**Background**

Vegetable growers and field researchers want a machine that travels along a crop bed all day, carrying light tools and sensors. It should neither press on the bed nor touch the plants. We need a field gantry rover: a four-wheeled, battery-driven robot that straddles one bed, with a person walking behind during trials. About ten a year will be built.

**Goals**

- Pass over a planted strip 750 mm wide with crop up to 500 mm tall.
- Carry a 20 kg tool at mid-span, at the rear. Users will change and move tools often.
- Work at 0.5 to 2 km/h, and travel between beds at 1.4 m/s or more.
- Turn on the spot at the end of a bed.
- Work 8 hours at row speed on one charge.
- Stop from top speed, laden, within 1 m on level ground. The person behind must be able to stop it from either rear corner.
- See the bed ahead by day and night.

**Constraints**

- The existing firm, level wheel tracks are 1,290 mm apart, centre to centre.
- Storage bay: 1,550 mm wide and 1,650 mm long.
- Mass without tool: 100 kg at most.
- Supply: 25.6 V lithium battery, charged on the rover.
- The users' lidar has a 65 x 65 mm base with four M3 threads at 48 x 36 mm.
- Outdoor use in rain, dust and mud.
- The maker has a general engineering shop with machining, sheet-metal work, welding, printing and assembly. Local suppliers offer castings, forgings, mouldings, extrusions, gears, heat treatment, coatings and circuit boards.

**Design reasoning**

**What one wheel has to bear**

I start from the limits. An 89 kg rover with a 20 kg tool weighs 1,070 N. The tool hangs slightly behind the rear axle and the battery sits on the right, so the right rear wheel is the worst. It takes about 11 kg of the tool, 8.5 kg of the battery and a quarter of the remaining 70 kg, which makes 360 N. With a sideways friction of 0.6, a spot turn pushes that tyre sideways with 216 N. These two forces size the drive and the frame.

Steered wheels would spare the tracks, but they need four pivots and four more drives. Skid steering needs none. The scrub is about 0.6 x 1,070 N x 0.26 m = 167 N m about the upright axis, or 8.7 N m at each wheel, and rolling at a tenth of the weight adds 3.6 N m. I choose it, and accept scuffed soil at the bed ends.

**A frame that users can rearrange**

Welded 40 x 80 x 2 steel tube would be strong enough, but every new tool would mean drilling or welding. I use T-slot aluminium 6063 instead, sawn to length. Each side has a lower rail, two 480 mm legs and an upper rail, all 40 x 80. Laser-cut 6 mm plates join them. Two 40 x 40 cross beams, one on the other, span 1,050 mm at the front and again at the rear. One 40 x 80 would be stiffer, but two are stiff enough: the upper one carries the deck, and the lower one the tool.

The lower rear beam takes the tool alone. Counting only its outer skins, its second moment is 2 x 31.8 x 1.6 x 19.2² = 37,500 mm⁴. The 196 N load then bends it by at most 1.8 mm. The spot turn is harder on it: 216 N x 0.768 m + 360 N x 0.12 m = 209 N m at the corner, or 111 MPa by the same cautious section. That is under the yield of 6063-T6, at least 170 MPa. Every spot turn repeats it, so the beam's fatigue life has to be worked out before release, and the pull of the bracket's screws on the slot's lips is to be tested.

Eight cast A356 brackets stiffen the corners. At 80 a year, sand casting suits them. A die-casting tool would not be worth making, and milling from solid would turn most of each block into chips.

The battery could go on top, but it weighs 19 kg and would take the deck. I strap it to a shelf on the right lower rail, outside the planted strip. Its inner guard is bent from 3 mm aluminium sheet, because card would save 0.9 kg but go soft when wet. The guard's front flange is 50 mm wide and ends about 13 mm from the front motor's lead; at 62 mm its cut edge would be 1 mm away and could chafe through. The rear edge is rounded to 1 mm, because straps turn round it. The motor drivers hang under the left upper rail, and the computer's case sits on the deck. A bent plate on the right upper rail's tail gives the person behind a smooth edge for the hand.

**Four drives beside the crop**

Each wheel has its own 24 V, 350 W brushed motor, pointing inboard so that the width stays near that of the tyres. The motor gives 1.1 N m at 19 A. A self-locking worm would hold the rover on a slope, but it would waste about half of the energy and lock a dead rover in the row. One spur stage of 10 and 98 teeth gives 1.1 x 9.8 x 0.97 = 10.5 N m. A spot turn needs 12.3, or about 22 A. At the drivers' 45 A limit it gives 25.7 N m for a short time.

Pinion and gear are hobbed from 16MnCr5 and case-hardened. The gear case and cover are milled from 6061, with the bearing seats and dowel holes cut in one set-up each, because the dowels line up the two bearings. The wheel is overhung. At the outer bearing, a 6004, I get 360 x 72.5/29.5 + 216 x 135/29.5 = 1,870 N, well under its static rating of about 5 kN. The 42CrMo4 shaft sees about 92 MPa of bending where the hub's keyway starts; even doubled for the notch, that is under the roughly 400 MPa that this steel, quenched and tempered, bears in rotation. The 5 mm S355 motor plate sees 126 MPa at axle height, where its holes leave the least width, against a yield of 355.

The tyres are bought 4.10/3.50-4, 270 mm in diameter, on rim halves spun from 2 mm steel. The controller limits the wheels to 110 rpm, which is 1.55 m/s.

**Current, water and stopping**

At rated torque and top speed each motor takes 124 W for work and 112 W in its copper, so the four draw 4 x 236/25.6 = 37 A. A 10 mm² pair carries that from the case to two driver boards. These sit in a bent aluminium tray on a finned heat sink. Each motor pair runs down a leg to an inline connector, so a motor comes off without opening the tray. Glands, sleeve grommets and cable ties take the pull off the terminals.

The 100 Ah battery holds 2,560 Wh. At 2 km/h, with a rolling resistance of a tenth of the weight, the drive needs 59 W plus about 53 W of copper loss. Lamp, computer, lidar and relays add about 60 W, and the motor brakes still to be added take another 60 W to stay open, at a guessed 15 W each. Even 250 W would leave more than 10 hours.

A latching stop button faces rearward on each upper rail's tail. Either one cuts the drive supply, and relays then short the motors, which brakes the wheels even with the supply lost.

The lidar rides in a printed cage on a 480 mm boom, about 0.36 m ahead of the front beams. It looks 20.6° down, past a bought LED headlamp. A longer boom would eat into the storage length.

**Building and servicing it**

Slot nuts go in first, while the profile ends are open. Then I build the side frames, join them by the beams and add the brackets. Motors and gearboxes are each closed on the bench and meet on the motor's pilot, one from each side of the plate. The wheels follow, each held by a key and one nut. Next come the driver tray, stop buttons, lamp, boom, deck and case, then the battery with its plug and straps, and last the motor leads' connectors and the lamp's relay, with the ties on their leads. The battery's socket also takes the charger. In service the tray's lid comes off outward, and boards and leads stay in place.

**Against the brief**

- **Planted strip, 750 x 500 mm:** met. Below 500 mm the nearest things are loose strap ends, about 405 mm left and 420 mm right of the middle; the motors' ends are at 479 mm, or at about 440 mm with brakes some 40 mm long. The beams are 768 mm up, but a strap end and the drivers' supply pair hang to about 575 mm.
- **Wheel tracks:** met, at 1,290 mm.
- **20 kg tool:** met by calculation, with 1.8 mm of sag at most. Tools bolt to the slot between the brackets, once the straps and ties round the beam are moved aside. The beam's ends are closed, so each tool has to bring drop-in nuts.
- **Speed:** 1.55 m/s by the controller's limit, against 1.4, so met. Steady running at 0.5 km/h is to be tested, because there are no encoders. Speed is worked out from pulse width and motor current, and corrected by lidar and inertial sensor.
- **Spot turn:** 236 N m needed with rolling, against 200 at rated torque and 490 at the 45 A limit, so met by calculation only with a short overload; to be tested on soil. Soft ground needs still more current.
- **8 hours:** to be tested.
- **Stopping within 1 m:** estimated at 0.6 m; to be tested. A button on each rear corner: met.
- **Sight by day and night:** lidar and lamp are fitted and the base pattern is met; the view is to be tested.
- **Storage bay, 1,550 x 1,650 mm:** met, at about 1,390 mm wide (1,375 mm over the tyres, and a loose strap end beyond them) and about 1,476 mm from boom tip to stop buttons.
- **Mass:** estimated at 89 kg, or 91 kg with four brakes of about 0.5 kg each, which raises the wheel loads and the scrub by 2%; to be weighed.
- **Supply and charging:** met, by a 25.6 V LiFePO4 battery that is charged in place through its socket.
- **Rain, dust and mud:** missed. The battery's plug, the motor leads' connectors and the lamp's relay have no sealing rating. Before release, they have to be exchanged for IP67 types. These may need more room, so the plug's place on the rear beam and the connectors' places beside the legs have to be worked out from the chosen types' sizes. The battery, its fuse, the isolator, the lamp and the lidar name no rating either, so their makers have to confirm one, or they need covers. The sealed drives and boxes are to be tested.

Other trade-offs remain. Holding on a slope is missed, because shorted motors don't hold: I estimate that the rover creeps at 0.5 m/s down a 10° slope. There it needs chocks, and a pair goes with each rover. Before release, each motor has to get a sealed, spring-applied brake that can be freed by hand, so that the rover holds after a stop. Its torque, the rotor's way out through the closed motor cap with a seal, and the coil's supply through the stop buttons have to be worked out. It can be at most 78 mm across, to pass under the battery's guard. A laden stop in reverse is to be tested, because brakes and shorted motors together could tip the rover over its rear wheels. It has no suspension, and on uneven ground a wheel can go light. Others then carry more than my 360 N; how much, given the frame's twist, has to be worked out before release. The motor plates reach down to 79 mm above the ground. Full overload at top speed can draw about 145 A through an 80 A fuse, so the controller allows it for 5 s only. Before release, the fuse's time-current curve has to show that it holds that long, and that too needs a test. The model still has the unsealed plug, connectors and relay, and it lacks the motor brakes.

design.py (build123d, millimetres) builds the pieces and their assembly, and ends with product, the parts list, where each made piece names the folder of its shop programs. Its other words: bodies: what moves as one, the first standing still; joins: how the copies of a body hold; joints: a tree, each at 0 in the pose drawn; couples: gears, screws, belts and cables; rolls: how it runs on the floor; cables: drawn only; order: each copy with the way it comes from, and how far; show: about six seconds of the product at work; along: threaded on before the wire is fixed; carries: the load of its use; yearly: how many are made in a year; spec: the ratings, loads, sizes and flows of such a product; drives: what moves each axis; tools: tool points with their payload. Part 1 of 4:

FILE: design.py
"""A skid-steered gantry rover that straddles a crop bed. x: across, to the robot's left; y: rearward; z: up."""
import math
from collections import defaultdict

from build123d import *


# ---- Frame
PITCH = 40  # 40 series, slot 8
SMALL = 20  # 20 series, slot 6
SLOT_8 = dict(mouth=8.2, lip=4.5, wide=21.6, upright=6.9, floor=9.4, deep=13, core=6.8, corner=2.5)
SLOT_6 = dict(mouth=6.2, lip=1.6, wide=11, upright=3.4, floor=5.6, deep=6.1, core=4.2, corner=1.5)
SKIN, CORNER_VOID, LIP_NOSE = 1.6, 6, 7  # the light series: its lips are hollowed behind a nose
BEAM_L, LEG_L, SIDE_L, TAIL_L, UPPER_L, OVERHANG = 1050, 480, 680, 200, 1100, 72
RAIL_X = BEAM_L / 2 + PITCH / 2
INNER_X, OUTER_X = RAIL_X - PITCH / 2, RAIL_X + PITCH / 2
RAIL_Z = 208  # underside of the lower rails
LEG_Z = RAIL_Z + 2 * PITCH
BEAM_Z = LEG_Z + LEG_L
TOP_Z = BEAM_Z + 2 * PITCH
END_Y = SIDE_L / 2
LEG_Y, BEAM_Y, SPLICE_Y = END_Y - PITCH, END_Y - PITCH / 2, END_Y - TAIL_L
PLATE_T, PLATE_R, M8_CLEAR, M5_CLEAR, M4_CLEAR, M3_CLEAR = 6, 3, 9, 5.5, 4.5, 3.2
BRACKET_LEG, BRACKET_W, BRACKET_CHEEK, BRACKET_TOE, BRACKET_HOLE, BRACKET_SLOT, BRACKET_SLOT_L = 76, 78, 5, 10, 60, 29, 21
BRACKET_DRAFT, BRACKET_FILLET = 1.5, 3
CAP_T, CAP_PEG = 4, 10
NUT_L, NUT_END, NUT_W, NUT_B, NUT_EDGE, NUT_NECK, NUT_RIB = 22, 8, 13.5, 6.4, 4, 7.8, 1.2  # slot 8 nut
WASHER_T = 1.6  # ISO 7089 M8
EDGE_BREAK = 0.3  # on the sawn ends and cut edges that a hand meets
REAR_T, REAR_W, REAR_LIP, REAR_DROOP, REAR_Y, REAR_SCREWS = 2, 100, 32, 35, (170, 420, 688), (400, 640)

# ---- Wheel drive. Its z runs outward from the motor plate's outer face, its x from the axle to the motor
TYRE_D, TYRE_W, TRACK, WHEELBASE, FRONT_Y = 270, 84, 1290, 520, -249
AXLE_Z = TYRE_D / 2
WHEEL_AT = TRACK / 2 - OUTER_X
MODULE, PINION_TEETH, GEAR_TEETH, SHIFT, BACKLASH = 0.8, 10, 98, 0.4, 0.05
CENTRES = MODULE * (PINION_TEETH + GEAR_TEETH) / 2
RATIO = GEAR_TEETH / PINION_TEETH
PINION_D, GEAR_D = 10, MODULE * (GEAR_TEETH + 2 - 2 * SHIFT)  # the pinion's tips are shortened to a land of 0.38
LEAD = 0.5  # lead-in chamfers
BEARING_FIT, CORE_GRIP = 0.01, 0.04  # a bearing's pressed ring is so tight and its other so free; the armature's interference
MOUNT_T, MOUNT_R, MOUNT_TOP = 5, 56, RAIL_Z - AXLE_Z
FOOT_W, FOOT_L, FOOT_SCREWS = PITCH - MOUNT_T, CENTRES + 2 * MOUNT_R, (CENTRES + 28, 10, -36)
CAN_D, CAN_BORE, CAN_Z = 101, 95, (-69, -11)
SPIGOT_D, SHIELD_SPIGOT, CAP_SPIGOT, CAN_LEAD = CAN_BORE - 0.05, 8, 7, 0.8
CORD, GROOVE_W, GROOVE_DEEP, CAN_RING, PILOT_RING = 1.5, 2, 1.2, 92, 33  # ISO 3601 O-rings, squeezed by a fifth
SHIELD_GROOVE_Z, CAP_GROOVE_Z, PILOT_GROOVE_Z = -14.5, -64.6, 5
PIN_D, PIN_L, PIN_Z = 2, 8, CAN_Z[0] + 1.3  # ISO 2338: it sets the brushes to the magnets
MAGNET_BORE, MAGNET_ARC, MAGNET_Z = 77.5, 66, (-54, -20)
CORE_D, CORE_SLOTS, CORE_Z, COIL_D, COIL_Z, COMMUTATOR_D, COMMUTATOR_END = 76, 16, (-52, -22), 64, (-59, -15), 28, -71
COMMUTATOR_CONE = (24, 2.5)  # on its end, narrower than the rear bearing: it lifts the brushes onto the bars
TIE_R, TIE_DEPTH, TIE_WASHER_T, TIE_ROOM = 42, 13.5, 1, 11.5
LEAD_Z, ENTRY_D, ENTRY_BOSS, ENTRY_BORE, ENTRY_SEAL = -56, 12, (17, 3), 9, (9, 16)  # the lead's M12 x 1.5 gland, on a boss of the can
MOTOR_END, MOTOR_BEVEL, BRUSH_D, BRUSH_Z, BRUSH_SCREW_R, BRUSH_TAG = -86, (5, 10), 68, -74, 27, 34.5
PILOT_D, PILOT_END, PILOT_BORE, PILOT_HOLE = 36, 8, 23, 37.5
BEARINGS = {"6000": (10, 15.1, 26, 8), "6001": (12, 17.1, 28, 8), "6002": (15, 20.4, 32, 9), "6004": (20, 27, 42, 12)}  # bore, inner ring, outside, width; all sealed
BEARING_Z = {"6000": -82, "6001": -4, "6002": 3, "6004": 31}
END_FLOAT = 0.2  # of the output shaft, so that screwing the gearbox shut can't load the balls
WAVE_GAP, WAVE_SET, WAVE_T, WAVE_D = 1.5, 0.2, 0.3, (21, 25.5)  # the washer that holds the rotor against its front bearing
ARMATURE_BORE, ROTOR_COLLAR, PINION_Z = 14, 16, (14, 27.5)  # the pinion is overhung
PINION_RAMP, WAIST_D, WAIST_R = 1.5, 6.6, 12  # the hob runs out in a round, case-hardened waist, which swells as the bending grows: 80 MPa at rated torque, 200 at peak
GEARBOX_H, GEARBOX_FLOOR, GEARBOX_R, GEARBOX_NOSE_R, ROOM_R, PINION_ROOM_R, ROOM_BLEND, BOSS_R, BOSS_BLEND = 31, 12, 46, 27, 41.5, 19, 8, 6, 6.5
BOLT_R, BOLT_ANGLES = 48, (85, 150, 210, 275)
PLATE_BOLTS = [(BOLT_R * math.cos(math.radians(a)), BOLT_R * math.sin(math.radians(a))) for a in BOLT_ANGLES]
NOSE_BOLTS = [(CENTRES + 14, 24), (CENTRES + 14, -24)]
GEARBOX_BOLTS, GEARBOX_TAP = PLATE_BOLTS + NOSE_BOLTS, (13, 16.5)  # tapped and drilled so deep
SHIELD_BOLTS = [(TIE_R * math.cos(math.radians(a)), TIE_R * math.sin(math.radians(a))) for a in (-68, 0, 68)]  # from the motor's axis
SHIELD_TAP = (8.5, 11)
RELIEF_D, RELIEF_H = {"6000": 18, "6002": 24}, 0.5  # behind a bearing, clear of its inner ring
GASKET_T, GASKET_W, REBATE_DEEP, REBATE_W = 1.5, 2, 1.2, 3  # the cover seats on metal; the gasket is squeezed by a fifth and fills 83 % of the rebate
COVER_Z, COVER_SPIGOT_Z, COVER_PLAY, NOSE_D, NOSE_END = (GEARBOX_H, 37), 28.5, 0.3, 52, 52
DOWELS, DOWEL_D, DOWEL_L, DOWEL_IN, DOWEL_SLIP, DOWEL_DRILL = [(41, 26.4), (41, -26.4)], 4, 12, 7, 4.02, (3.8, 9)  # ISO 2338 m6: pressed in the case, free in the cover
SLEEVE_OD, SEAL_D, SEAL_W, SEAL_LEAD = 28, 38, 7, (25.3, 3)  # DIN 3760 AS 28 x 38 x 7, and the lead-in that it asks for
GEAR_Z, GEAR_HUB_D, GEAR_HUB_Z, GEAR_BORE, GEAR_HOLES = (15, 27), 34, (13, 29), 20, (6, 14, 26.5)  # holes: count, diameter, radius
COLLAR_D, HUB_BORE, HUB_Z, SHAFT_THREAD, THREAD_Z, THREAD_RELIEF = 26, 17, (56, 90), 12, (89, 113), (9.4, 3)
WHEEL_WASHER = (35, 13, 5)  # DIN 6340
GEAR_KEY = dict(w=6, long=14, z=21, floor=6.5, top=12.8)  # DIN 6885 A 6 x 6 x 14
HUB_KEY = dict(w=5, long=25, z=72, floor=5.5, top=10.8)  # DIN 6885 A 5 x 5 x 25
HUB_D, HUB_FLANGE_D, HUB_FLANGE_T, HUB_PILOT, WHEEL_BOLT_R, WHEEL_BOLTS, HUB_WINDOW = 32, 86, 8, 36, 35, 4, (18, 30)
RIM_T, RIM_HOLE, VALVE_Z, VALVE_HOLE = 2, 36.3, 13, 10
RIM_LINE = [(RIM_HOLE / 2, 2), (48, 2), (48, 29.5), (59, 30.5), (62, 36)]  # the dish's inside; 4 inch rim, 55 between the flanges
RIM_BENDS = (4, 6, 4)
TREAD_PITCHES, TREAD_FROM, LUG_H, LUG_W, SHOULDER_LUG_W, LUG_L, LUG_SLIT, LUG_ROWS = 12, 106, 6, 26, 26, 22.5, 3, (19, 37)

# ---- Battery side
BATTERY = (203, 496, 218)  # 25.6 V 100 Ah case
BATTERY_X, BATTERY_R, BATTERY_LID, BATTERY_BAND, BATTERY_LEDGE, POLE_AT = -558, 6, 2, (176, 194), 4, (52, 212)
POLE_H, BOOT_L, BOOT_AXIS = 6, 22, 7
FUSE, FUSE_STUD = (30, 64, 9), 32  # the fuse holder on the plus pole: its size over the pole, and how far ahead the lead is bolted on
PLUG, PLUG_X, PLUG_POLES, PLUG_SCREWS, PLUG_NOSE = (81, 37, 16), -190, 20, (-30, -6), 15  # the battery's plug and socket as mated, on the rear beam
SHELF, SHELF_SCREWS, SHELF_WINDOWS = (170, 360, 5), (-150, -20, 150), ((-41, 60), (54, 34))
BATTERY_Z = LEG_Z + SHELF[2]
GUARD_T, GUARD_R, GUARD_FLANGE, GUARD_L, GUARD_Z, GUARD_EDGE = 3, 3, 50, 490, (174, 449), 1  # the flange stays clear of the front motor's lead
STRAP_W, STRAP_T = 25, 1.2
BATTERY_STRAP_Y, GIRTH_Z, LEG_STRAP_Z = (-73, 45), (412, 383), (633, 432, 387)
GUARD_X = BATTERY_X + BATTERY[0] / 2 + BATTERY_LEDGE + STRAP_T

# ---- Lamp and lidar
LAMP_BEAM_L, LAMP_SCREW_X, LAMP_COUNTERBORE = 630, 210, 9
LAMP_BEAM_Z = TOP_Z - PITCH / 2 - SMALL / 2 + 2 * SMALL  # its middle; its lowest slot meets the front beam's top one
LAMP_Y, LAMP_DROP, LAMP_R, LAMP_BOSS, LAMP_FRONT, GUARD_FRONT, WIRE_D, BAR_PITCH = -470, 13, 80.5, 91, 45, 64, 4, 27
GUARD_TAB, GUARD_TAB_W, GUARD_SCREW_Z, BEZEL_T, BEZEL_BAND, BEZEL_LINES = 1.5, 22, 24, 3.5, (18, 30), (20.5, 27.5)
EAR_T, EAR_R, EAR_ROOT, EAR_FLANGE, EAR_TIP_R, EAR_SCREW = 3, 3, 16, 44, 14, (26, 30)
EAR_L = -LAMP_Y - END_Y - SMALL
BOOM_L, BOOM_ROOT, BOOM_DROOP, BOOM_TIE_AT, WHITE_TIE_AT = 480, (0, -268, 954), 2.6, 310, 220  # the boom clears the lamp's guard by 6
POST_W, POST_L, POST_LEG_T, POST_SCREW_X, POST_BOOM_SCREW = 50, 80, 14, 16, 31
POST_Y, POST_Z = -END_Y - SMALL / 2, LAMP_BEAM_Z + 2 * SMALL
POST_AT = (BOOM_ROOT[1] - POST_Y) / math.cos(math.radians(BOOM_DROOP))  # along the boom
POST_H = BOOM_ROOT[2] - POST_AT * math.sin(math.radians(BOOM_DROOP)) - SMALL / 2 / math.cos(math.radians(BOOM_DROOP)) - POST_Z
LIDAR, LIDAR_SCREWS, LIDAR_TAP, LIDAR_GRIP = 65, (48, 36), 5, 4  # the base of the Livox Mid-360, with its four M3
LIDAR_AT, LIDAR_RISE, LIDAR_TILT, DOME_R = 433, 12, 18, 18
CAGE_H, CAGE_WALL, CAGE_PLAY, CAGE_RAIL, CAGE_FLOOR, CAGE_WINDOWS = 30, 1.7, 0.3, 3, 7, (44, 54, 26)  # windows: at the sides, in front and behind
CAGE = LIDAR + 2 * (CAGE_PLAY + CAGE_WALL)
WEDGE_W, WEDGE_BACK, WEDGE_TIP, WEDGE_FOOT = 44, 50, 26, 2.5
WEDGE_PEG, WEDGE_SCREWS, WEDGE_FLOOR = (4, 3, 20), [(-22, SMALL / 2), (-22, -SMALL / 2)], 7
TIE_W, TIE_T, LIDAR_TIES, RAIL_TIE_Y = 3.6, 1.1, (-14, 16), -143

# ---- Case and what it holds
BEARER_X, DECK_T, DECK_W, DECK_SCREW_Y = (-86, 222), 3, 204, 70
CASE_AT = (sum(BEARER_X) / 2, -140, TOP_Z + SMALL + DECK_T)
CASE_FOOT, CASE_MOUTH, CASE_RIM, CASE_WALL, TUB_H, RIM_H = (306, 196, 28), (326, 216, 34), (342, 232, 40), 3, 122, 9
LID_ROWS = [(TUB_H + RIM_H, 328, 218, 35), (TUB_H + 27, 322, 212, 35), (TUB_H + 40, 304, 194, 34), (TUB_H + 46, 276, 166, 30)]
CASE_LEAN = math.degrees(math.atan2((CASE_MOUTH[0] - CASE_FOOT[0]) / 2, TUB_H))
SEAL_GROOVE, LID_SEAL_H, SEAL_WASHER_T, SEAL_WASHER_SET = (4, 3), 3.6, 1.5, 1.2
CASE_RIBS = (-99, -58, -43, 9, 24)
HINGE_Y, HINGE_R, HINGE_L, KNUCKLES, CASE_PIN = CASE_RIM[1] / 2 + 5, 4.5, 256, 9, 3
LATCH_X, LATCH_W, LATCH_CHEEK, LATCH_PIVOT, LATCH_BEAD = 145, 22, 3, (37, 102), 0.6
CASE_STRAPS = [(-118, -118), (-77, -77), (-36, 0), (88, 28), (118, 84)]  # x under the deck and over the lid
GLAND_D, GLAND_BORE, GLAND_SEAL, SWITCH_Z, ISOLATOR_Y = 20, 14, (14, 24), 86, -32
GLANDS = [(y, 42) for y in (-48, -16, 16, 48)] + [(-ISOLATOR_Y, SWITCH_Z)]  # lamp and lidar, battery, drive rail, drivers' signals, stop buttons
TRAY_BOSS_H, MOUNTING, MOUNTING_SCREWS = 11, (270, 170, 4), (250, 150)
MOUNTING_WINDOWS = [((-78, -36), (70, 44)), ((-78, 40), (66, 40)), ((105, 0), (26, 120))]
MOUNTING_Z = TRAY_BOSS_H + MOUNTING[2]
UNITS = {  # place, body, screw spacing along y
    "Computer": ((-78, -36), (90, 62, 34), 74),
    "Converter 12 V": ((4, 42), (52, 52, 26), 64),
    "Converter 5 V": ((-6, -48), (26, 40, 18), 52),
    "Contactor": ((62, 44), (42, 42, 52), 56),
    "Fuse block": ((62, -42), (40, 56, 30), 68),
}
EAR_H, RECEIVER_AT, RECEIVER = 3, (24, -52), (18, 32, 10)
BOARD_T, SPACER_H = 1.6, 5
CONTROLLER, CONTROLLER_AT, CONTROLLER_HOLES = (96, 60), (-78, 40), (88, 52)
CONTROLLER_PLUGS = {"supply": (-30, 23), "stop": (-6, 23), "coil": (6, 23), "lamp": (18, 23), "computer": (30, 23), "front": (-21, -24), "rear": (11, -24), "receiver": (33, -24)}
PLUG_SERIES, PLUG_H = {"supply": "VH", "lamp": "PH", "computer": "PH"}, {"VH": 11, "XH": 7, "PH": 6}  # JST, the others XH: a lead fits only a header with its own pin-out
RELAY, RELAY_AT, RELAY_TILT = (56, 30, 26), (140, -250, 704), 20

# ---- Stop buttons, one on each rear corner
STATION, STATION_WALL, STATION_SPLIT, STATION_H, STATION_ENTRY, STATION_SCREWS = 68, 2.5, 30, 53, 15, (54, 40)
STOP_Y, STOP_T, STOP_LEG, STOP_SCREW, STOP_OFF = 635, 4, 56, 34, 42  # the bracket's corner on the rail, and the station's middle from the rail's face

# ---- Motor drivers
SINK_W, SINK_H, SINK_BASE, FIN_H, FIN_T, FIN_PITCH, FINS = 300, 150, 6, 14, 3, 15, 20
SINK_X, SINK_Y, SINK_SCREW_Z = INNER_X - 1, -102, -48  # its flat back, its middle, and the screw in its front edge
SINK_SLOT, SINK_SLOT_AT = (13, 4), SINK_BASE + FIN_H - 5  # in the rearmost fin, level with that screw
SINK_LAND, SINK_HOLES = 11, {3: (6.5, 8.5), 4: (7.2, 9)}  # the base is so thick between the fins that have screws, whose holes are blind: tapped and drilled so deep
DRIVER, DRIVER_Y, DRIVER_GAP, BRIDGE_X, PAD, PAD_T, PAD_Y = (128, 116), 5 * FIN_PITCH, 3, 2 * FIN_PITCH, (44, 18), 3.5, -4
DRIVER_HOLES = [(x, y) for x in (-2 * BRIDGE_X, 0, 2 * BRIDGE_X) for y in (-54, PAD_Y, 54)]  # a screw at each end of a pad keeps the board flat
POWER_STUD, MOTOR_STUDS, SIGNAL_PLUG = (47, -24), ((18, 50), (32, 40.5)), (0, -24)  # screw terminals, mirrored about the board's middle; staggered so that each lug has a lane
STUD_W, STUD_H, RISER_H, MOTOR_LUG = 10, 7, 6, (16, 3)  # a terminal, the spacer under two lugs that lie back to back, and a 4 mm2 lug's reach and axis
STUD_PIN = dict(pitch=4.435, wide=1.1, long=2.7, hole=1.85)  # the solder pins of the Wuerth 74650195
RING_LUG = dict(wide=11, palm=1.5, neck=(6, 10), barrel=7, axis=4, long=21)  # 10 mm2, M5; its axis from the palm's underside, its lengths from the hole
LINK_ANGLE = 45  # the minus link's lugs point inward and up, past the relays
TRAY_T, TRAY_R, TRAY_DEEP, TRAY_RELIEF, PORT_Z = 2, 2, 40, 2, 23
DRIVER_Z = TRAY_T + DRIVER_GAP
TERMINAL_Z = DRIVER_Z + BOARD_T + STUD_H
PORTS = {"Port": (16, TERMINAL_Z + RING_LUG["axis"]), "Twin": (25, TERMINAL_Z + RISER_H + RING_LUG["palm"]), "Side": (25, PORT_Z), "Signal": (25, PORT_Z)}  # hole and height: the supply's are in line with their lugs
TRAY_POSTS = [(x * FIN_PITCH, y) for x in (-9, 0, 9) for y in (-63, 63)]
FRONT_MINUS, FRONT_PLUS, REAR_MINUS, REAR_PLUS = (board * DRIVER_Y + pole * POWER_STUD[0] for board in (-1, 1) for pole in (-1, 1))
BOTTOM_PORTS = [("Twin", FRONT_PLUS), ("Port", REAR_MINUS), ("Port", REAR_PLUS)]
SIDE_PORTS = {"rear": 43, "front": 6, "signals": -50}  # in the rear wall: each board's motor leads, and both signal leads
DRAIN_D, DRAINS = 3, [(-135, 12), (75, 30)]  # in the bottom wall: they let water out and the tray breathe
ROOF_SEAL, LID_WASHER = (10, 5.7, 1), (9, 4.3, 0.8)  # sealing washers under every screw that passes a wall: outside, bore, thickness
TRAY_GAP, TRAY_SEAL = 2, (7, 3)  # the seal is so wide and thick
TRAY_SCREW_Y, TRAY_SLIT, TRAY_EAR_Z = 105, 0.5, 5  # the flanges' ears close the corners to a slit

# ---- Leads
MAIN_D, MOTOR_WIRE_D, SLEEVE_D, SIGNAL_D, THIN_D, FLEX_D, STOP_D, CONNECTOR_L = 6, 3.5, 6, 5, 2.5, 5, 6, 70
TWIN_PITCH, MOTOR_PITCH, SIGNAL_PITCH, GROMMET_GRIP, GROMMET_L, GROMMET_WALL = 2 * RING_LUG["axis"], 5, 7, 0.3, 10, 1.5  # each lead has a hole of its own in the tray's grommets, and so much smaller
HARNESS_TIES = (-330, -50, 60)  # along the rear beam
TIE_TAILS = {"Lamp lead tie": (THIN_D, (218, -236, 792), (268, -242, 694)), "Motor lead tie": (MOTOR_WIRE_D, (438, -232, 776), (483, -240, 690))}  # the wires, the place on them, and the uncut end

UP, DOWN = (Align.CENTER, Align.CENTER, Align.MIN), (Align.CENTER, Align.CENTER, Align.MAX)


def sin(degrees):
    return math.sin(math.radians(degrees))


def cos(degrees):
    return math.cos(math.radians(degrees))


def tan(degrees):
    return math.tan(math.radians(degrees))


def grid(w, h):
    """The four corners of a hole pattern."""
    return [(x * w / 2, y * h / 2) for x, y in ((-1, -1), (1, -1), (1, 1), (-1, 1))]


def circle_of(r, count, first=0):
    return [(r * cos(first + 360 * k / count), r * sin(first + 360 * k / count)) for k in range(count)]


def turned(outline):
    """A solid of revolution about z from its (radius, z) outline."""
    with BuildPart() as part:
        with BuildSketch(Plane.XZ):
            Polygon(*outline, align=None)
        revolve(axis=Axis.Z)
    return part.part


def sleeve(outside, bore, z0, z1):
    return turned([(bore / 2, z0), (outside / 2, z0), (outside / 2, z1), (bore / 2, z1)])


# ================================================================ Frame
def t_slot_section(pitch, cells, slot):
    """A T-slot section one cell wide along x and so many cells long along y."""
    face, middles = pitch / 2, [(k - (cells - 1) / 2) * pitch for k in range(cells)]
    mouth, wide, under = slot["mouth"] / 2, slot["wide"] / 2, face - slot["lip"]
    hollow = [(LIP_NOSE, under), (LIP_NOSE, face - SKIN), (wide, face - SKIN)] if pitch == PITCH else [(wide, under)]
    flank = [(mouth, face + 1), (mouth, under), *hollow, (wide, face - slot["upright"]), (slot["floor"] / 2, face - slot["deep"])]
    grooves = [Location((0, y), turn) for y in middles for turn in (90, 270)] + [Location((0, middles[-1]), 0), Location((0, middles[0]), 180)]
    neck = face - wide - SKIN
    quarter = [(face - SKIN, neck), (slot["floor"] / 2 + slot["deep"] - neck, neck), (slot["floor"] / 2, slot["deep"])]  # the void between two cells
    with BuildSketch() as section:
        RectangleRounded(pitch, pitch * cells, slot["corner"])
        with Locations(*grooves):
            Polygon(*flank[::-1], *[(-x, y) for x, y in flank], align=None, mode=Mode.SUBTRACT)
        with Locations(*[(0, y) for y in middles]):
            Circle(slot["core"] / 2, mode=Mode.SUBTRACT)
        if cells > 1:
            upper = quarter + [(-x, y) for x, y in quarter[::-1]]
            with Locations(*[(0, y + face) for y in middles[:-1]]):
                Polygon(*upper, *[(-x, -y) for x, y in upper], align=None, mode=Mode.SUBTRACT)
        if pitch == PITCH:
            with GridLocations(pitch - 2 * SKIN - CORNER_VOID, pitch * cells - 2 * SKIN - CORNER_VOID, 2, 2):
                RectangleRounded(CORNER_VOID, CORNER_VOID, 1, mode=Mode.SUBTRACT)
    return section.sketch


def profile(pitch, cells, length):
    with BuildPart() as bar:
        extrude(t_slot_section(pitch, cells, SLOT_8 if pitch == PITCH else SLOT_6), amount=length)
    return bar.part


def make_leg():
    return profile(PITCH, 2, LEG_L)


def make_lower_rail():
    return profile(PITCH, 2, SIDE_L - TAIL_L)


def make_rail_tail():
    return profile(PITCH, 2, TAIL_L)


def make_upper_rail():
    return profile(PITCH, 2, UPPER_L)


def make_cross_beam():
    return profile(PITCH, 1, BEAM_L)


def make_boom():
    return profile(SMALL, 2, BOOM_L)


BEARER_HOLES = (PITCH / 2, SIDE_L - PITCH / 2)


def make_bearer():
    with BuildPart() as bearer:
        add(profile(SMALL, 2, SIDE_L))
        with BuildSketch(Plane.YZ):
            with Locations(*[(0, z) for z in BEARER_HOLES]):
                Circle(M5_CLEAR / 2)
        extrude(amount=SMALL, both=True, mode=Mode.SUBTRACT)
    return bearer.part


LAMP_BEAM_HOLES = [(-1.5 * SMALL, LAMP_BEAM_L / 2 + s * LAMP_SCREW_X) for s in (-1, 1)]


def make_lamp_beam():
    with BuildPart() as beam:
        add(profile(SMALL, 4, LAMP_BEAM_L))
        with Locations(Plane.YZ.offset(SMALL / 2)):
            with Locations(*LAMP_BEAM_HOLES):
                CounterBoreHole(M5_CLEAR / 2, LAMP_COUNTERBORE / 2, SLOT_6["deep"] + 0.4, SMALL)
    return beam.part


def make_joining_plate():
    with BuildPart() as plate:
        with BuildSketch():
            RectangleRounded(4 * PITCH, 2 * PITCH, PLATE_R)
            with GridLocations(PITCH, PITCH, 4, 2):
                Circle(M8_CLEAR / 2, mode=Mode.SUBTRACT)
        extrude(amount=PLATE_T)
    return plate.part


BRACKET_H = (BRACKET_LEG + BRACKET_TOE) * cos(45)  # the heel stands on z, the open side lies on z = 0
BRACKET_FACES = [Plane((0, 0, BRACKET_H), x_dir=(s * cos(45), 0, -cos(45)), z_dir=(s * cos(45), 0, cos(45))) for s in (1, -1)]


def bracket_body(stock=0):
    """The corner bracket's outside, with stock on its two seats."""
    heel, reach, lean = BRACKET_H + stock / cos(45), BRACKET_LEG * cos(45), tan(BRACKET_DRAFT)
    toe = (heel - reach) / (1 - lean)
    with BuildPart() as body:
        with BuildSketch(Plane.XZ):
            Polygon((-reach, 0), (reach, 0), (heel - toe, toe), (0, heel), (toe - heel, toe), align=None)
        extrude(amount=BRACKET_W / 2, both=True)
        with BuildSketch(Plane.YZ):
            Polygon((-BRACKET_W / 2, 0), (BRACKET_W / 2, 0), (BRACKET_W / 2 - heel * lean, heel), (heel * lean - BRACKET_W / 2, heel), align=None)
        extrude(amount=BRACKET_LEG, both=True, mode=Mode.INTERSECT)
    return body.part


def bracket_pocket():
    room, heel, lean = BRACKET_H - PLATE_T / cos(45), BRACKET_H, tan(BRACKET_DRAFT)
    with BuildPart() as pocket:
        with BuildSketch(Plane.XZ):
            Polygon((-room - 1, -1), (room + 1, -1), (0, room), align=None)
        extrude(amount=BRACKET_W / 2, both=True)
        with BuildSketch(Plane.YZ):
            half = BRACKET_W / 2 - BRACKET_CHEEK
            Polygon((-half - lean, -1), (half + lean, -1), (half - heel * lean, heel), (heel * lean - half, heel), align=None)
        extrude(amount=BRACKET_LEG, both=True, mode=Mode.INTERSECT)
        fillet([e for e in pocket.edges() if e.center().Z > 0], BRACKET_FILLET)
    return pocket.part


def make_corner_bracket():
    with BuildPart() as bracket:
        add(bracket_body())
        add(bracket_pocket(), mode=Mode.SUBTRACT)
        with BuildSketch(*BRACKET_FACES):
            with Locations(*[(BRACKET_HOLE, s * PITCH / 2) for s in (-1, 1)]):
                Circle(M8_CLEAR / 2)
            with Locations(*[(BRACKET_SLOT, s * PITCH / 2) for s in (-1, 1)]):
                SlotOverall(BRACKET_SLOT_L, M8_CLEAR)
        extrude(amount=-PLATE_T - 1, mode=Mode.SUBTRACT)
    return bracket.part


def rear_corners():
    """x runs inward from the start of the lip's bend."""
    front, knee, rear = REAR_Y
    return [(0, knee), (REAR_T * 4, knee), (REAR_W - PITCH, front), (REAR_W, front), (REAR_W, rear), (0, rear)]


def rear_outline():
    with BuildSketch() as outline:
        Polygon(*rear_corners(), align=None)
        with Locations(*[(REAR_W - PITCH / 2, y) for y in REAR_SCREWS]):
            Circle(M5_CLEAR / 2, mode=Mode.SUBTRACT)
    return outline.sketch


def make_rear_plate():
    _, knee, rear = REAR_Y
    with BuildPart() as plate:
        extrude(rear_outline(), amount=REAR_T)
        with BuildSketch(Plane.YZ):
            with Locations(((knee + rear) / 2, REAR_T / 2)):
                Rectangle(rear - knee, REAR_T)
        revolve(axis=Axis((0, 0, -REAR_T), (0, -1, 0)), revolution_arc=REAR_DROOP)
        with Locations(Location((0, 0, -REAR_T), (0, -REAR_DROOP, 0))):
            with Locations((0, knee, REAR_T)):
                Box(REAR_LIP, rear - knee, REAR_T, align=(Align.MAX, Align.MIN, Align.MIN))
    return plate.part


# ================================================================ Wheel drive
def make_motor_plate():
    with BuildPart() as plate:
        with BuildSketch():
            with Locations((CENTRES / 2, 0)):
                SlotCenterToCenter(CENTRES, 2 * MOUNT_R)
                Rectangle(FOOT_L, MOUNT_TOP, align=(Align.CENTER, Align.MIN))
            with Locations((CENTRES, 0)):
                Circle(PILOT_HOLE / 2, mode=Mode.SUBTRACT)
                with Locations(*SHIELD_BOLTS):
                    Circle(M5_CLEAR / 2, mode=Mode.SUBTRACT)
                with Locations((0, TIE_R), (0, -TIE_R)):
                    Circle(TIE_ROOM / 2, mode=Mode.SUBTRACT)  # room for the tie screws' heads
            with Locations(*PLATE_BOLTS):
                Circle(M5_CLEAR / 2, mode=Mode.SUBTRACT)
        extrude(amount=MOUNT_T)
    return plate.part


def make_motor_foot():
    with BuildPart() as foot:
        with BuildSketch():
            with Locations((CENTRES / 2, 0)):
                Rectangle(FOOT_L, FOOT_W, align=(Align.CENTER, Align.MIN))
            with Locations(*[(x, PITCH / 2 - MOUNT_T) for x in FOOT_SCREWS]):
                Circle(M8_CLEAR / 2, mode=Mode.SUBTRACT)
        extrude(amount=PLATE_T)
    return foot.part


def seat(bearing):
    """The radii of a bearing's two seats, and its two faces. The inner rings turn under the load and are pressed on k5; the outer rings slide in H7."""
    bore, _, outside, wide = BEARINGS[bearing]
    return (bore + BEARING_FIT) / 2, (outside + BEARING_FIT) / 2, BEARING_Z[bearing], BEARING_Z[bearing] + wide


def ring_groove(bore, z):
    """For an O-ring that seals in that bore."""
    return sleeve(bore, bore - 2 * GROOVE_DEEP, z - GROOVE_W / 2, z + GROOVE_W / 2)


def blind_thread(m, tap, drill):
    """Down from z = 0."""
    core = {3: 2.5, 4: 3.3, 5: 4.2}[m]
    return turned([(0, 0), (m / 2, 0), (m / 2, -tap), (core / 2, -tap), (core / 2, -drill), (0, -drill)])


SHIELD_Z, SHIELD_ROOM_R, SHIELD_ROOM_Z = CAN_Z[1] - SHIELD_SPIGOT, COIL_D / 2 + 2, COIL_Z[1] + 1
SHIELD_OUTSIDE = [(SPIGOT_D / 2 - LEAD, SHIELD_Z), (SPIGOT_D / 2, SHIELD_Z + LEAD), (SPIGOT_D / 2, CAN_Z[1]), (CAN_D / 2, CAN_Z[1]), (CAN_D / 2, -MOUNT_T),
                  (PILOT_D / 2 - 0.02, -MOUNT_T), (PILOT_D / 2 - 0.02, PILOT_END - LEAD), (PILOT_D / 2 - 0.02 - LEAD, PILOT_END)]
SHIELD_INSIDE = [(SHIELD_ROOM_R, SHIELD_Z), (SHIELD_ROOM_R, SHIELD_ROOM_Z), (seat("6001")[1] + LEAD, SHIELD_ROOM_Z), (seat("6001")[1], SHIELD_ROOM_Z + LEAD),
                 (seat("6001")[1], seat("6001")[3]), (PILOT_BORE / 2, seat("6001")[3]), (PILOT_BORE / 2, PILOT_END)]


def make_motor_shield():
    with BuildPart() as shield:
        add(turned(SHIELD_OUTSIDE + SHIELD_INSIDE[::-1]))
        add([ring_groove(CAN_BORE, SHIELD_GROOVE_Z), ring_groove(PILOT_D, PILOT_GROOVE_Z)], mode=Mode.SUBTRACT)
        with Locations((0, TIE_R), (0, -TIE_R)):
            Hole(M5_CLEAR / 2)
        with Locations(*[(x, y, -MOUNT_T) for x, y in SHIELD_BOLTS]):
            add(blind_thread(5, *SHIELD_TAP), mode=Mode.SUBTRACT)
    return shield.part


CAP_Z, CAP_FLOOR = CAN_Z[0] + CAP_SPIGOT, seat("6000")[2] - WAVE_GAP
CAP_OUTSIDE = [(CAN_D / 2 - MOTOR_BEVEL[0], MOTOR_END), (CAN_D / 2, MOTOR_END + MOTOR_BEVEL[1]), (CAN_D / 2, CAN_Z[0]), (SPIGOT_D / 2, CAN_Z[0]), (SPIGOT_D / 2, CAP_Z - LEAD), (SPIGOT_D / 2 - LEAD, CAP_Z)]
CAP_INSIDE = [(BRUSH_D / 2 + 1, CAP_Z), (BRUSH_D / 2 + 1, BRUSH_Z), (seat("6000")[1] + LEAD, BRUSH_Z), (seat("6000")[1], BRUSH_Z - LEAD), (seat("6000")[1], CAP_FLOOR),
              (RELIEF_D["6000"] / 2, CAP_FLOOR), (RELIEF_D["6000"] / 2, CAP_FLOOR - RELIEF_H), (0, CAP_FLOOR - RELIEF_H)]
BRUSH_SCREWS, BRUSH_TAP = circle_of(BRUSH_SCREW_R, 2), 7.5
PIN_AT = Location((PIN_L - CAN_D / 2, 0, PIN_Z), (0, -90, 0))  # the pin's inner end


def make_motor_cap():
    with BuildPart() as cap:
        add(turned([(0, MOTOR_END)] + CAP_OUTSIDE + CAP_INSIDE))
        add(ring_groove(CAN_BORE, CAP_GROOVE_Z), mode=Mode.SUBTRACT)
        with Locations(PIN_AT * Pos(0, 0, -1)):
            Cylinder(PIN_D / 2, PIN_L, align=UP, mode=Mode.SUBTRACT)
        with Locations((0, TIE_R, CAP_Z), (0, -TIE_R, CAP_Z)):
            add(blind_thread(5, TIE_DEPTH, TIE_DEPTH + 2.5), mode=Mode.SUBTRACT)
        with Locations(*[(x, y, BRUSH_Z) for x, y in BRUSH_SCREWS]):
            Cylinder(3 / 2, BRUSH_TAP, align=DOWN, mode=Mode.SUBTRACT)  # M3
            Cylinder(2.5 / 2, BRUSH_TAP + 1.5, align=DOWN, mode=Mode.SUBTRACT)
    return cap.part


def involute_teeth(teeth, shift):
    """The outline of a 20 degree spur gear, with a tooth on +x."""
    pitch_r = MODULE * teeth / 2
    base, tip, root = pitch_r * cos(20), pitch_r + MODULE * (1 + shift), pitch_r + MODULE * (shift - 1.25)
    roll = lambda r: math.degrees(math.tan(math.acos(base / r)) - math.acos(base / r))
    half = math.degrees((MODULE * (math.pi / 2 + 2 * shift * tan(20)) - BACKLASH) / (2 * pitch_r)) + roll(pitch_r)
    low = max(base, root)
    radii = (low, (low + tip) / 2, tip)
    point = lambda r, a: (r * cos(a), r * sin(a))
    edges = []
    for k in range(teeth):
        mid = 360 * k / teeth
        rise, fall = ([point(r, mid + s * (half - roll(r))) for r in radii] for s in (-1, 1))
        foot = half - roll(low)
        edges += [Edge.make_three_point_arc(*rise), Edge.make_three_point_arc(rise[2], point(tip, mid), fall[2]), Edge.make_three_point_arc(*fall[::-1])]
        gap = [point(root, mid + foot), point(root, mid + 180 / teeth), point(root, mid + 360 / teeth - foot)]
        edges.append(Edge.make_three_point_arc(*gap))
        if base > root:
            edges += [Edge.make_line(fall[0], gap[0]), Edge.make_line(gap[2], point(low, mid + 360 / teeth - foot))]
    return Face(Wire(edges))


CORE_SEAT_R = (ARMATURE_BORE + CORE_GRIP) / 2
ROTOR_REAR = [(seat("6000")[0] - LEAD, seat("6000")[2]), (seat("6000")[0], seat("6000")[2] + LEAD), (seat("6000")[0], seat("6000")[3]), (CORE_SEAT_R - LEAD, seat("6000")[3]),
              (CORE_SEAT_R, seat("6000")[3] + LEAD), (CORE_SEAT_R, COIL_Z[1]), (ROTOR_COLLAR / 2, COIL_Z[1])]
STUB_Z = seat("6001")[3] + (BEARINGS["6001"][0] - PINION_D) / 2  # the front bearing's lead-in ends here
ROTOR_FRONT = [(ROTOR_COLLAR / 2, seat("6001")[2]), (seat("6001")[0], seat("6001")[2]), (seat("6001")[0], seat("6001")[3]), (PINION_D / 2, STUB_Z),
               (PINION_D / 2, PINION_Z[1] - LEAD), (PINION_D / 2 - LEAD, PINION_Z[1])]


def waist(stock=0):
    """Behind the pinion: the top of the ramp on its teeth, the lowest place, and the end of the arc that rises from there to the stub."""
    deep = (PINION_D - WAIST_D) / 2 - stock
    return (PINION_D / 2, PINION_Z[0] + PINION_RAMP), (WAIST_D / 2 + stock, PINION_Z[0]), (PINION_D / 2, PINION_Z[0] - math.sqrt(deep * (2 * WAIST_R - deep)))


def make_rotor_shaft():
    top, lowest, end = waist()
    with BuildPart() as shaft:
        add(turned([(0, seat("6000")[2])] + ROTOR_REAR + ROTOR_FRONT + [(0, PINION_Z[1])]))
        with BuildSketch(Plane.XZ):
            with BuildLine():
                Polyline(end, top, lowest)
                TangentArc(lowest, end, tangent=(0, -1))
            make_face()
        revolve(axis=Axis.Z, mode=Mode.SUBTRACT)
        with BuildSketch(Plane.XY.offset(PINION_Z[0])):
            Circle(PINION_D)
            add(involute_teeth(PINION_TEETH, SHIFT), mode=Mode.SUBTRACT)
        extrude(amount=PINION_Z[1] - PINION_Z[0], mode=Mode.SUBTRACT)
    return shaft.part


def make_gear():
    count, hole, radius = GEAR_HOLES
    with BuildPart() as gear:
        with BuildSketch(Plane.XY.offset(GEAR_Z[0])):
            add(involute_teeth(GEAR_TEETH, -SHIFT))
            with Locations(*circle_of(radius, count, 30)):
                Circle(hole / 2, mode=Mode.SUBTRACT)
        extrude(amount=GEAR_Z[1] - GEAR_Z[0])
        with Locations((0, 0, GEAR_HUB_Z[0])):
            Cylinder(GEAR_HUB_D / 2, GEAR_HUB_Z[1] - GEAR_HUB_Z[0], align=UP)
        add(keyed_bore(GEAR_BORE, GEAR_HUB_Z, GEAR_KEY), mode=Mode.SUBTRACT)
    return gear.part


def bore_outline(d, z):
    return [(d / 2 + 0.3, z[0]), (d / 2, z[0] + 0.3), (d / 2, z[1] - 0.3), (d / 2 + 0.3, z[1])]


def keyed_bore(d, z, key):
    with BuildPart() as bore:
        add(turned([(0, z[0])] + bore_outline(d, z) + [(0, z[1])]))
        with Locations((0, 0, z[0])):
            Box(key["top"], key["w"], z[1] - z[0], align=(Align.MIN, Align.CENTER, Align.MIN))
    return bore.part


GEAR_SEAT_R, HUB_SEAT_R = GEAR_BORE / 2 + 0.01, HUB_BORE / 2 - 0.015  # the gear is pressed on, the hub slides on
SHAFT_INNER = [(seat("6002")[0] - LEAD, seat("6002")[2]), (seat("6002")[0], seat("6002")[2] + LEAD), (seat("6002")[0], seat("6002")[3]), (GEAR_SEAT_R - LEAD, seat("6002")[3]),
               (GEAR_SEAT_R, seat("6002")[3] + LEAD), (GEAR_SEAT_R, GEAR_HUB_Z[1]), (COLLAR_D / 2, GEAR_HUB_Z[1])]
SLEEVE_BORE, SLEEVE_Z = BEARINGS["6004"][0], (seat("6004")[3], HUB_Z[0])
SLEEVE_SEAT_R, SHAFT_STEP_Z = SLEEVE_BORE / 2 - 0.015, HUB_Z[0] - 1  # the bearing passes over this seat, and the hub stays clear of its end
SHAFT_OUTER = [(COLLAR_D / 2, seat("6004")[2]), (seat("6004")[0], seat("6004")[2]), (seat("6004")[0], SLEEVE_Z[0] - LEAD), (SLEEVE_SEAT_R, SLEEVE_Z[0] - LEAD),
               (SLEEVE_SEAT_R, SHAFT_STEP_Z - LEAD), (SLEEVE_SEAT_R - LEAD, SHAFT_STEP_Z), (HUB_SEAT_R, SHAFT_STEP_Z),
               (HUB_SEAT_R, THREAD_Z[0] - LEAD), (HUB_SEAT_R - LEAD, THREAD_Z[0]), (THREAD_RELIEF[0] / 2, THREAD_Z[0]), (THREAD_RELIEF[0] / 2, THREAD_Z[0] + THREAD_RELIEF[1]),
               (SHAFT_THREAD / 2, THREAD_Z[0] + THREAD_RELIEF[1]), (SHAFT_THREAD / 2, THREAD_Z[1] - 1.2), (SHAFT_THREAD / 2 - 1.2, THREAD_Z[1])]


def make_output_shaft():
    with BuildPart() as shaft:
        add(turned([(0, seat("6002")[2])] + SHAFT_INNER + SHAFT_OUTER + [(0, THREAD_Z[1])]))
        for key in (GEAR_KEY, HUB_KEY):
            with BuildSketch(Plane.YZ.offset(key["floor"])):
                with Locations((0, key["z"])):
                    SlotOverall(key["long"], key["w"], rotation=90)
            extrude(amount=key["w"], mode=Mode.SUBTRACT)
    return shaft.part


SLEEVE_OUTSIDE = [(SLEEVE_OD / 2 - LEAD, SLEEVE_Z[0]), (SLEEVE_OD / 2, SLEEVE_Z[0] + LEAD), (SLEEVE_OD / 2, SLEEVE_Z[1] - SEAL_LEAD[1]), (SEAL_LEAD[0] / 2, SLEEVE_Z[1])]


def make_seal_sleeve():  # the seal runs on it, and the wheel nut clamps the hub through it to the bearing's inner ring
    return turned(SLEEVE_OUTSIDE + bore_outline(SLEEVE_BORE, SLEEVE_Z)[::-1])


def gearbox_outline():
    """Round the gear and the pinion, with a blended boss at each screw."""
    lean = math.degrees(math.asin((GEARBOX_R - GEARBOX_NOSE_R) / CENTRES))
    flank = [(GEARBOX_R * sin(lean), GEARBOX_R * cos(lean)), (CENTRES + GEARBOX_NOSE_R * sin(lean), GEARBOX_NOSE_R * cos(lean))]
    with BuildSketch() as outline:
        Circle(GEARBOX_R)
        with Locations((CENTRES, 0)):
            Circle(GEARBOX_NOSE_R)
        Polygon(*[(x, -y) for x, y in flank], *flank[::-1], align=None)
        with Locations(*GEARBOX_BOLTS):
            Circle(BOSS_R)
        roots = [v for v in outline.vertices() if any(abs(math.hypot(v.X - x, v.Y - y) - BOSS_R) < 1e-4 and abs(v.Y - y) > 1e-4 for x, y in GEARBOX_BOLTS)]
        fillet(roots, BOSS_BLEND)
    return outline.sketch


def gearbox_room(grow=0):
    with BuildSketch() as room:
        Circle(ROOM_R + grow)
        with Locations((CENTRES, 0)):
            Circle(PINION_ROOM_R + grow)
        fillet([v for v in room.vertices() if abs(v.Y) > 1], ROOM_BLEND - grow)
    return room.sketch


def chamfered_bore(r, mouth, bottom):
    way = math.copysign(LEAD, bottom - mouth)
    return turned([(0, mouth), (r + LEAD, mouth), (r, mouth + way), (r, bottom), (0, bottom)])


CASE_FLOOR = seat("6002")[2] - END_FLOAT


def make_gear_case():
    with BuildPart() as case:
        extrude(gearbox_outline(), amount=GEARBOX_H)
        with BuildSketch(Plane.XY.offset(GEARBOX_FLOOR)):
            add(gearbox_room())
        extrude(amount=GEARBOX_H, mode=Mode.SUBTRACT)
        with BuildSketch(Plane.XY.offset(GEARBOX_H)):  # the gasket's rebate
            add(gearbox_room(REBATE_W))
        extrude(amount=-REBATE_DEEP, mode=Mode.SUBTRACT)
        add(chamfered_bore(seat("6002")[1], GEARBOX_FLOOR, CASE_FLOOR), mode=Mode.SUBTRACT)
        with Locations((0, 0, CASE_FLOOR)):
            Cylinder(RELIEF_D["6002"] / 2, RELIEF_H, align=DOWN, mode=Mode.SUBTRACT)
        with Locations((CENTRES, 0)):
            add(chamfered_bore(PILOT_D / 2, 0, GEARBOX_FLOOR), mode=Mode.SUBTRACT)
        with Locations(*[(x, y, GEARBOX_H) for x, y in GEARBOX_BOLTS], *[Location((x, y, 0), (180, 0, 0)) for x, y in PLATE_BOLTS]):  # for the cover, and for the motor plate
            add(blind_thread(5, *GEARBOX_TAP), mode=Mode.SUBTRACT)
        with Locations(*[(x, y, GEARBOX_H) for x, y in DOWELS]):
            Hole(DOWEL_D / 2, DOWEL_IN)
            Hole(DOWEL_DRILL[0] / 2, DOWEL_DRILL[1])
    return case.part


def make_gasket():
    with BuildPart() as gasket:
        with BuildSketch():
            add(gearbox_room(REBATE_W))
            add(gearbox_room(REBATE_W - GASKET_W), mode=Mode.SUBTRACT)
        extrude(amount=GASKET_T)
    return gasket.part

def make_gear_cover():
    with BuildPart() as cover:
        with BuildSketch(Plane.XY.offset(COVER_Z[0])):
            add(gearbox_outline())
        extrude(amount=COVER_Z[1] - COVER_Z[0])
        with BuildSketch(Plane.XY.offset(COVER_SPIGOT_Z)):  # the spigot only leads the cover in and backs the gasket; the dowels line up the bearings
            add(gearbox_room(-COVER_PLAY))
        extrude(amount=COVER_Z[0] - COVER_SPIGOT_Z)
        chamfer(cover.edges().group_by(Axis.Z)[0], LEAD)
        with Locations((0, 0, COVER_Z[1])):
            Cylinder(NOSE_D / 2, NOSE_END - COVER_Z[1], align=UP)
        add(chamfered_bore(seat("6004")[1], COVER_SPIGOT_Z, seat("6004")[3]), mode=Mode.SUBTRACT)
        add(chamfered_bore(SEAL_D / 2, NOSE_END, seat("6004")[3]), mode=Mode.SUBTRACT)
        with Locations(*GEARBOX_BOLTS):
            Hole(M5_CLEAR / 2)
        with Locations(*DOWELS):
            Hole(DOWEL_SLIP / 2)
    return cover.part


HUB_FACE = WHEEL_AT - RIM_T
HUB_INNER = [(HUB_D / 2 - LEAD, HUB_Z[0]), (HUB_D / 2, HUB_Z[0] + LEAD), (HUB_D / 2, HUB_FACE - HUB_FLANGE_T), (HUB_FLANGE_D / 2 - LEAD, HUB_FACE - HUB_FLANGE_T), (HUB_FLANGE_D / 2, HUB_FACE - HUB_FLANGE_T + LEAD)]
HUB_OUTER = [(HUB_FLANGE_D / 2, HUB_FACE), (HUB_PILOT / 2, HUB_FACE), (HUB_PILOT / 2, HUB_Z[1] - 1), (HUB_PILOT / 2 - 1, HUB_Z[1])]
WHEEL_HOLES, HUB_WINDOWS = circle_of(WHEEL_BOLT_R, WHEEL_BOLTS, 45), circle_of(HUB_WINDOW[1], WHEEL_BOLTS)


def make_hub():
    with BuildPart() as hub:
        add(turned([(0, HUB_Z[0])] + HUB_INNER + HUB_OUTER + [(0, HUB_Z[1])]))
        add(keyed_bore(HUB_BORE, HUB_Z, HUB_KEY), mode=Mode.SUBTRACT)
        with Locations(*WHEEL_HOLES):
            Hole(8 / 2)  # M8
        with Locations(*HUB_WINDOWS):
            Hole(HUB_WINDOW[0] / 2)
    return hub.part


def rim_line():
    with BuildLine() as line:
        Polyline(*RIM_LINE)
        for corner, radius in zip(RIM_LINE[1:], RIM_BENDS):
            fillet(line.vertices().sort_by_distance(corner)[0], radius)
    return line.wire()


def make_rim_half():
    inside = rim_line()
    outside = inside.offset_2d(RIM_T, side=Side.RIGHT, closed=False)
    if outside.bounding_box().min.Y > 1:
        outside = inside.offset_2d(RIM_T, side=Side.LEFT, closed=False)
    ends = [sorted((w @ 0, w @ 1), key=lambda p: p.X) for w in (inside, outside)]
    with BuildPart() as rim:
        with BuildSketch(Plane.XZ):
            add(Face(Wire([*inside.edges(), *outside.edges(), *[Edge.make_line(a, b) for a, b in zip(*ends)]])))
        revolve(axis=Axis.Z)
        with Locations(*WHEEL_HOLES):
            Hole(M8_CLEAR / 2)
        with BuildSketch(Plane.YZ):
            with Locations((0, VALVE_Z)):
                Circle(VALVE_HOLE / 2)
        extrude(amount=TYRE_D / 2, mode=Mode.SUBTRACT)
    return rim.part


# ================================================================ Shelves, brackets and trays
CSK_D = 11.2  # ISO 10642 M5


def make_battery_shelf():
    with BuildPart() as shelf:
        with BuildSketch():
            RectangleRounded(*SHELF[:2], 10)
            for x, wide in SHELF_WINDOWS:
                with Locations((x, 0)):
                    with GridLocations(0, SHELF[1] / 3 - 4, 1, 3):
                        RectangleRounded(wide, SHELF[1] / 3 - 20, 8, mode=Mode.SUBTRACT)
        extrude(amount=SHELF[2])
        with Locations(*[(-RAIL_X - BATTERY_X, y, SHELF[2]) for y in SHELF_SCREWS]):
            CounterSinkHole(M5_CLEAR / 2, CSK_D / 2, counter_sink_angle=90)
    return shelf.part


def angle_section(a, b, t, r):
    """A bent angle: its outer corner at the origin, its legs along +x and +y."""
    with BuildSketch() as section:
        Polygon((0, 0), (a, 0), (a, t), (t, t), (t, b), (0, b), align=None)
        fillet(section.vertices().sort_by_distance((t, t, 0))[0], r)
        fillet(section.vertices().sort_by_distance((0, 0, 0))[0], r + t)
    return section.sketch


GUARD_H = GUARD_Z[1] - GUARD_Z[0]


def make_battery_guard():
    with BuildPart() as guard:
        extrude(angle_section(GUARD_L, GUARD_FLANGE, GUARD_T, GUARD_R), amount=GUARD_H)
        fillet(guard.edges().filter_by(Axis.Z).sort_by_distance((GUARD_L, 0, GUARD_H / 2))[0], GUARD_EDGE)  # the girths turn round it
    return guard.part


DECK_L = BEARER_X[1] - BEARER_X[0] + 2 * SMALL
DECK_SCREWS = grid(BEARER_X[1] - BEARER_X[0] + SMALL, 2 * DECK_SCREW_Y)


def make_deck():
    with BuildPart() as deck:
        with BuildSketch():
            RectangleRounded(DECK_L + 4, DECK_W, 6)
            with GridLocations(DECK_L / 2 - 24, 0, 2, 1):
                RectangleRounded(DECK_L / 2 - 50, DECK_W - 60, 12, mode=Mode.SUBTRACT)
            with Locations(*DECK_SCREWS):
                Circle(M5_CLEAR / 2, mode=Mode.SUBTRACT)
        extrude(amount=DECK_T)
    return deck.part


def ear_outline(start):
    """The lamp bracket's cheek: x forward from the beam's face, from the end of the bend to the pivot."""
    half, reach = 2 * SMALL, EAR_L - start
    lean = math.degrees(math.atan2(half, reach) - math.asin(EAR_TIP_R / math.hypot(half, reach)))
    touch = (EAR_L + EAR_TIP_R * sin(lean), EAR_TIP_R * cos(lean))
    with BuildSketch() as cheek:
        Polygon((start, -half), (touch[0], -touch[1]), touch, (start, half), align=None)
        with Locations((EAR_L, 0)):
            Circle(EAR_TIP_R)
            Circle(M8_CLEAR / 2, mode=Mode.SUBTRACT)
    return cheek.sketch


def make_lamp_bracket():
    with BuildPart() as bracket:
        extrude(angle_section(EAR_ROOT, EAR_FLANGE, EAR_T, EAR_R), amount=2 * SMALL, both=True)
        with BuildSketch(Plane.XZ):
            add(ear_outline(EAR_ROOT))
        extrude(amount=-EAR_T)
        with BuildSketch(Plane.YZ):
            with Locations(*[(EAR_SCREW[0], s * EAR_SCREW[1]) for s in (-1, 1)]):
                Circle(M5_CLEAR / 2)
        extrude(amount=EAR_T, mode=Mode.SUBTRACT)
    return bracket.part


POST_TOP = Plane((0, 0, POST_H), x_dir=(1, 0, 0), z_dir=(0, -sin(BOOM_DROOP), cos(BOOM_DROOP)))
POST_HOLES, POST_HEAD, POST_BACK = grid(SMALL, 2 * POST_BOOM_SCREW), 7, SMALL / 2 + POST_LEG_T
POST_LEG_SCREWS = [(x, z - SMALL) for x, z in grid(2 * POST_SCREW_X, SMALL)]


def make_boom_post():  # it sits on the lamp beam, and its leg is screwed to two slots behind
    top = lambda y, down=0: (y, POST_H + y * tan(BOOM_DROOP) - down / cos(BOOM_DROOP))
    roots = [top(POST_BACK, POST_HEAD), top(-POST_BACK + 2, POST_HEAD)]
    with BuildPart() as post:
        with BuildSketch(Plane.YZ) as side:
            Polygon((-SMALL / 2, 0), (SMALL / 2, 0), (SMALL / 2, -2 * SMALL), (POST_BACK, -2 * SMALL), roots[0], top(POST_L / 2, POST_HEAD),
                    top(POST_L / 2), top(-POST_L / 2), top(-POST_L / 2, POST_HEAD), roots[1], align=None)
            fillet([side.vertices().sort_by_distance((*root, 0))[0] for root in roots], 2)
        extrude(amount=POST_W / 2, both=True)
        with BuildSketch(Plane.XZ):
            with Locations(*POST_LEG_SCREWS):
                Circle(M5_CLEAR / 2)
        extrude(amount=-POST_BACK, mode=Mode.SUBTRACT)
        with Locations(POST_TOP):
            with Locations(*POST_HOLES):
                Hole(M5_CLEAR / 2, POST_HEAD + 1)
    return post.part


LIDAR_SEAT = Location((0, 0, LIDAR_RISE), (0, LIDAR_TILT, 0))  # on the wedge, whose x runs forward along the boom


def make_lidar_wedge():
    crest = -CAGE / 2 * cos(LIDAR_TILT)
    top = lambda x: LIDAR_RISE - x * tan(LIDAR_TILT)
    with BuildPart() as wedge:
        with BuildSketch(Plane.XZ) as side:
            Polygon((-WEDGE_BACK, 0), (WEDGE_TIP, 0), (WEDGE_TIP, top(WEDGE_TIP)), (crest, top(crest)), (-WEDGE_BACK, top(crest) - 1), align=None)
            fillet(side.vertices().sort_by_distance((-WEDGE_BACK, top(crest), 0))[0], 7)
        extrude(amount=WEDGE_W / 2, both=True)
        with BuildSketch():
            with Locations(((WEDGE_TIP - WEDGE_BACK) / 2, 0)):
                RectangleRounded(WEDGE_TIP + WEDGE_BACK, WEDGE_W, 5)
        extrude(amount=2 * LIDAR_RISE, mode=Mode.INTERSECT)
        with BuildSketch(Plane.YZ):  # its flanks are undercut to the boom's width
            for s in (-1, 1):
                Polygon(*[(s * SMALL, 0), (s * WEDGE_W / 2, 0), (s * WEDGE_W / 2, WEDGE_FOOT)][::s], align=None)
        extrude(amount=WEDGE_BACK, both=True, mode=Mode.SUBTRACT)
        with Locations(LIDAR_SEAT):
            with GridLocations(0, WEDGE_PEG[2], 1, 2):  # pegs for the cage's locating holes
                Cylinder(WEDGE_PEG[0] / 2, 2 * WEDGE_PEG[1])
        with Locations(*[(x, y, WEDGE_FLOOR) for x, y in WEDGE_SCREWS]):
            Hole(M5_CLEAR / 2)
            Cylinder(5, 2 * LIDAR_RISE, align=UP, mode=Mode.SUBTRACT)
    return wedge.part


def tie_height(along):
    """Of a tie's run over the cage's floor, so far ahead of the lidar's middle; in the wedge's coordinates."""
    return LIDAR_RISE - along * tan(LIDAR_TILT) + 4.5


def make_lidar_cage():  # x forward
    side, front, rear = CAGE_WINDOWS
    high = CAGE_H - CAGE_FLOOR - CAGE_RAIL
    with BuildPart() as cage:
        Box(CAGE, CAGE, CAGE_H, align=UP)
        chamfer(cage.edges().filter_by(Axis.Z), 0.6)
        with Locations((0, 0, CAGE_FLOOR)):
            Box(CAGE - 2 * CAGE_WALL, CAGE - 2 * CAGE_WALL, CAGE_H, align=UP, mode=Mode.SUBTRACT)
            Box(side, CAGE, high, align=UP, mode=Mode.SUBTRACT)
        for x, wide in ((CAGE / 2, front), (-CAGE / 2, rear)):
            with Locations((x, 0, CAGE_FLOOR)):
                Box(2 * CAGE_WALL, wide, high, align=UP, mode=Mode.SUBTRACT)
        for along in LIDAR_TIES:  # the ties lie in grooves under the lidar
            with Locations(LIDAR_SEAT.inverse() * Pos(along, 0, tie_height(along))):
                Box(TIE_W + 1, CAGE, 5, align=UP, mode=Mode.SUBTRACT)
        with GridLocations(0, WEDGE_PEG[2], 1, 2):
            Cylinder(WEDGE_PEG[0] / 2 + 0.25, WEDGE_PEG[1] + 1, align=UP, mode=Mode.SUBTRACT)
        with Locations(*grid(*LIDAR_SCREWS)):
            Cylinder(3.6 / 2, CAGE_FLOOR, align=UP, mode=Mode.SUBTRACT)
            Cylinder(6.5 / 2, CAGE_FLOOR - LIDAR_GRIP, align=UP, mode=Mode.SUBTRACT)
    return cage.part


STOP_REACH = STOP_OFF + STATION / 2
STOP_HOLES = [(STOP_OFF + y, z) for z, y in grid(*STATION_SCREWS)]  # from the rail's face, and up


def make_stop_bracket():  # its leg along x carries the station, and the one along y lies on the rail
    with BuildPart() as bracket:
        extrude(angle_section(STOP_REACH, STOP_LEG, STOP_T, STOP_T), amount=STATION / 2, both=True)
        with BuildSketch(Plane.YZ):
            with Locations(*[(STOP_SCREW, s * PITCH / 2) for s in (-1, 1)]):
                Circle(M5_CLEAR / 2)
        extrude(amount=STOP_T, mode=Mode.SUBTRACT)
        with BuildSketch(Plane.XZ):
            with Locations(*STOP_HOLES):
                Circle(4 / 2)  # M4
        extrude(amount=-STOP_T, mode=Mode.SUBTRACT)
    return bracket.part


def unit_screws(name):
    (x, y), _, span = UNITS[name]
    return [(x, y - span / 2), (x, y + span / 2)]


CONTROLLER_SCREWS = [(CONTROLLER_AT[0] + x, CONTROLLER_AT[1] + y) for x, y in grid(*CONTROLLER_HOLES)]
UNIT_SCREWS = [p for name in UNITS for p in unit_screws(name)]


def make_mounting_plate():
    with BuildPart() as plate:
        with BuildSketch():
            RectangleRounded(*MOUNTING[:2], 10)
            for middle, size in MOUNTING_WINDOWS:
                with Locations(middle):
                    RectangleRounded(*size, 6, mode=Mode.SUBTRACT)
            with Locations(*grid(*MOUNTING_SCREWS)):
                Circle(M4_CLEAR / 2, mode=Mode.SUBTRACT)
            with Locations(*UNIT_SCREWS):
                Circle(4 / 2, mode=Mode.SUBTRACT)  # M4
            with Locations(*CONTROLLER_SCREWS):
                Circle(3 / 2, mode=Mode.SUBTRACT)  # M3
        extrude(amount=MOUNTING[2])
    return plate.part


def circuit_board(size, holes, pins=()):
    with BuildPart() as board:
        with BuildSketch():
            RectangleRounded(*size, 2)
            with Locations(*holes):
                Circle(M3_CLEAR / 2, mode=Mode.SUBTRACT)
            for pin in pins:
                with Locations(pin):
                    Circle(STUD_PIN["hole"] / 2, mode=Mode.SUBTRACT)
        extrude(amount=BOARD_T)
    return board.part


def make_controller_board():
    return circuit_board(CONTROLLER, grid(*CONTROLLER_HOLES))
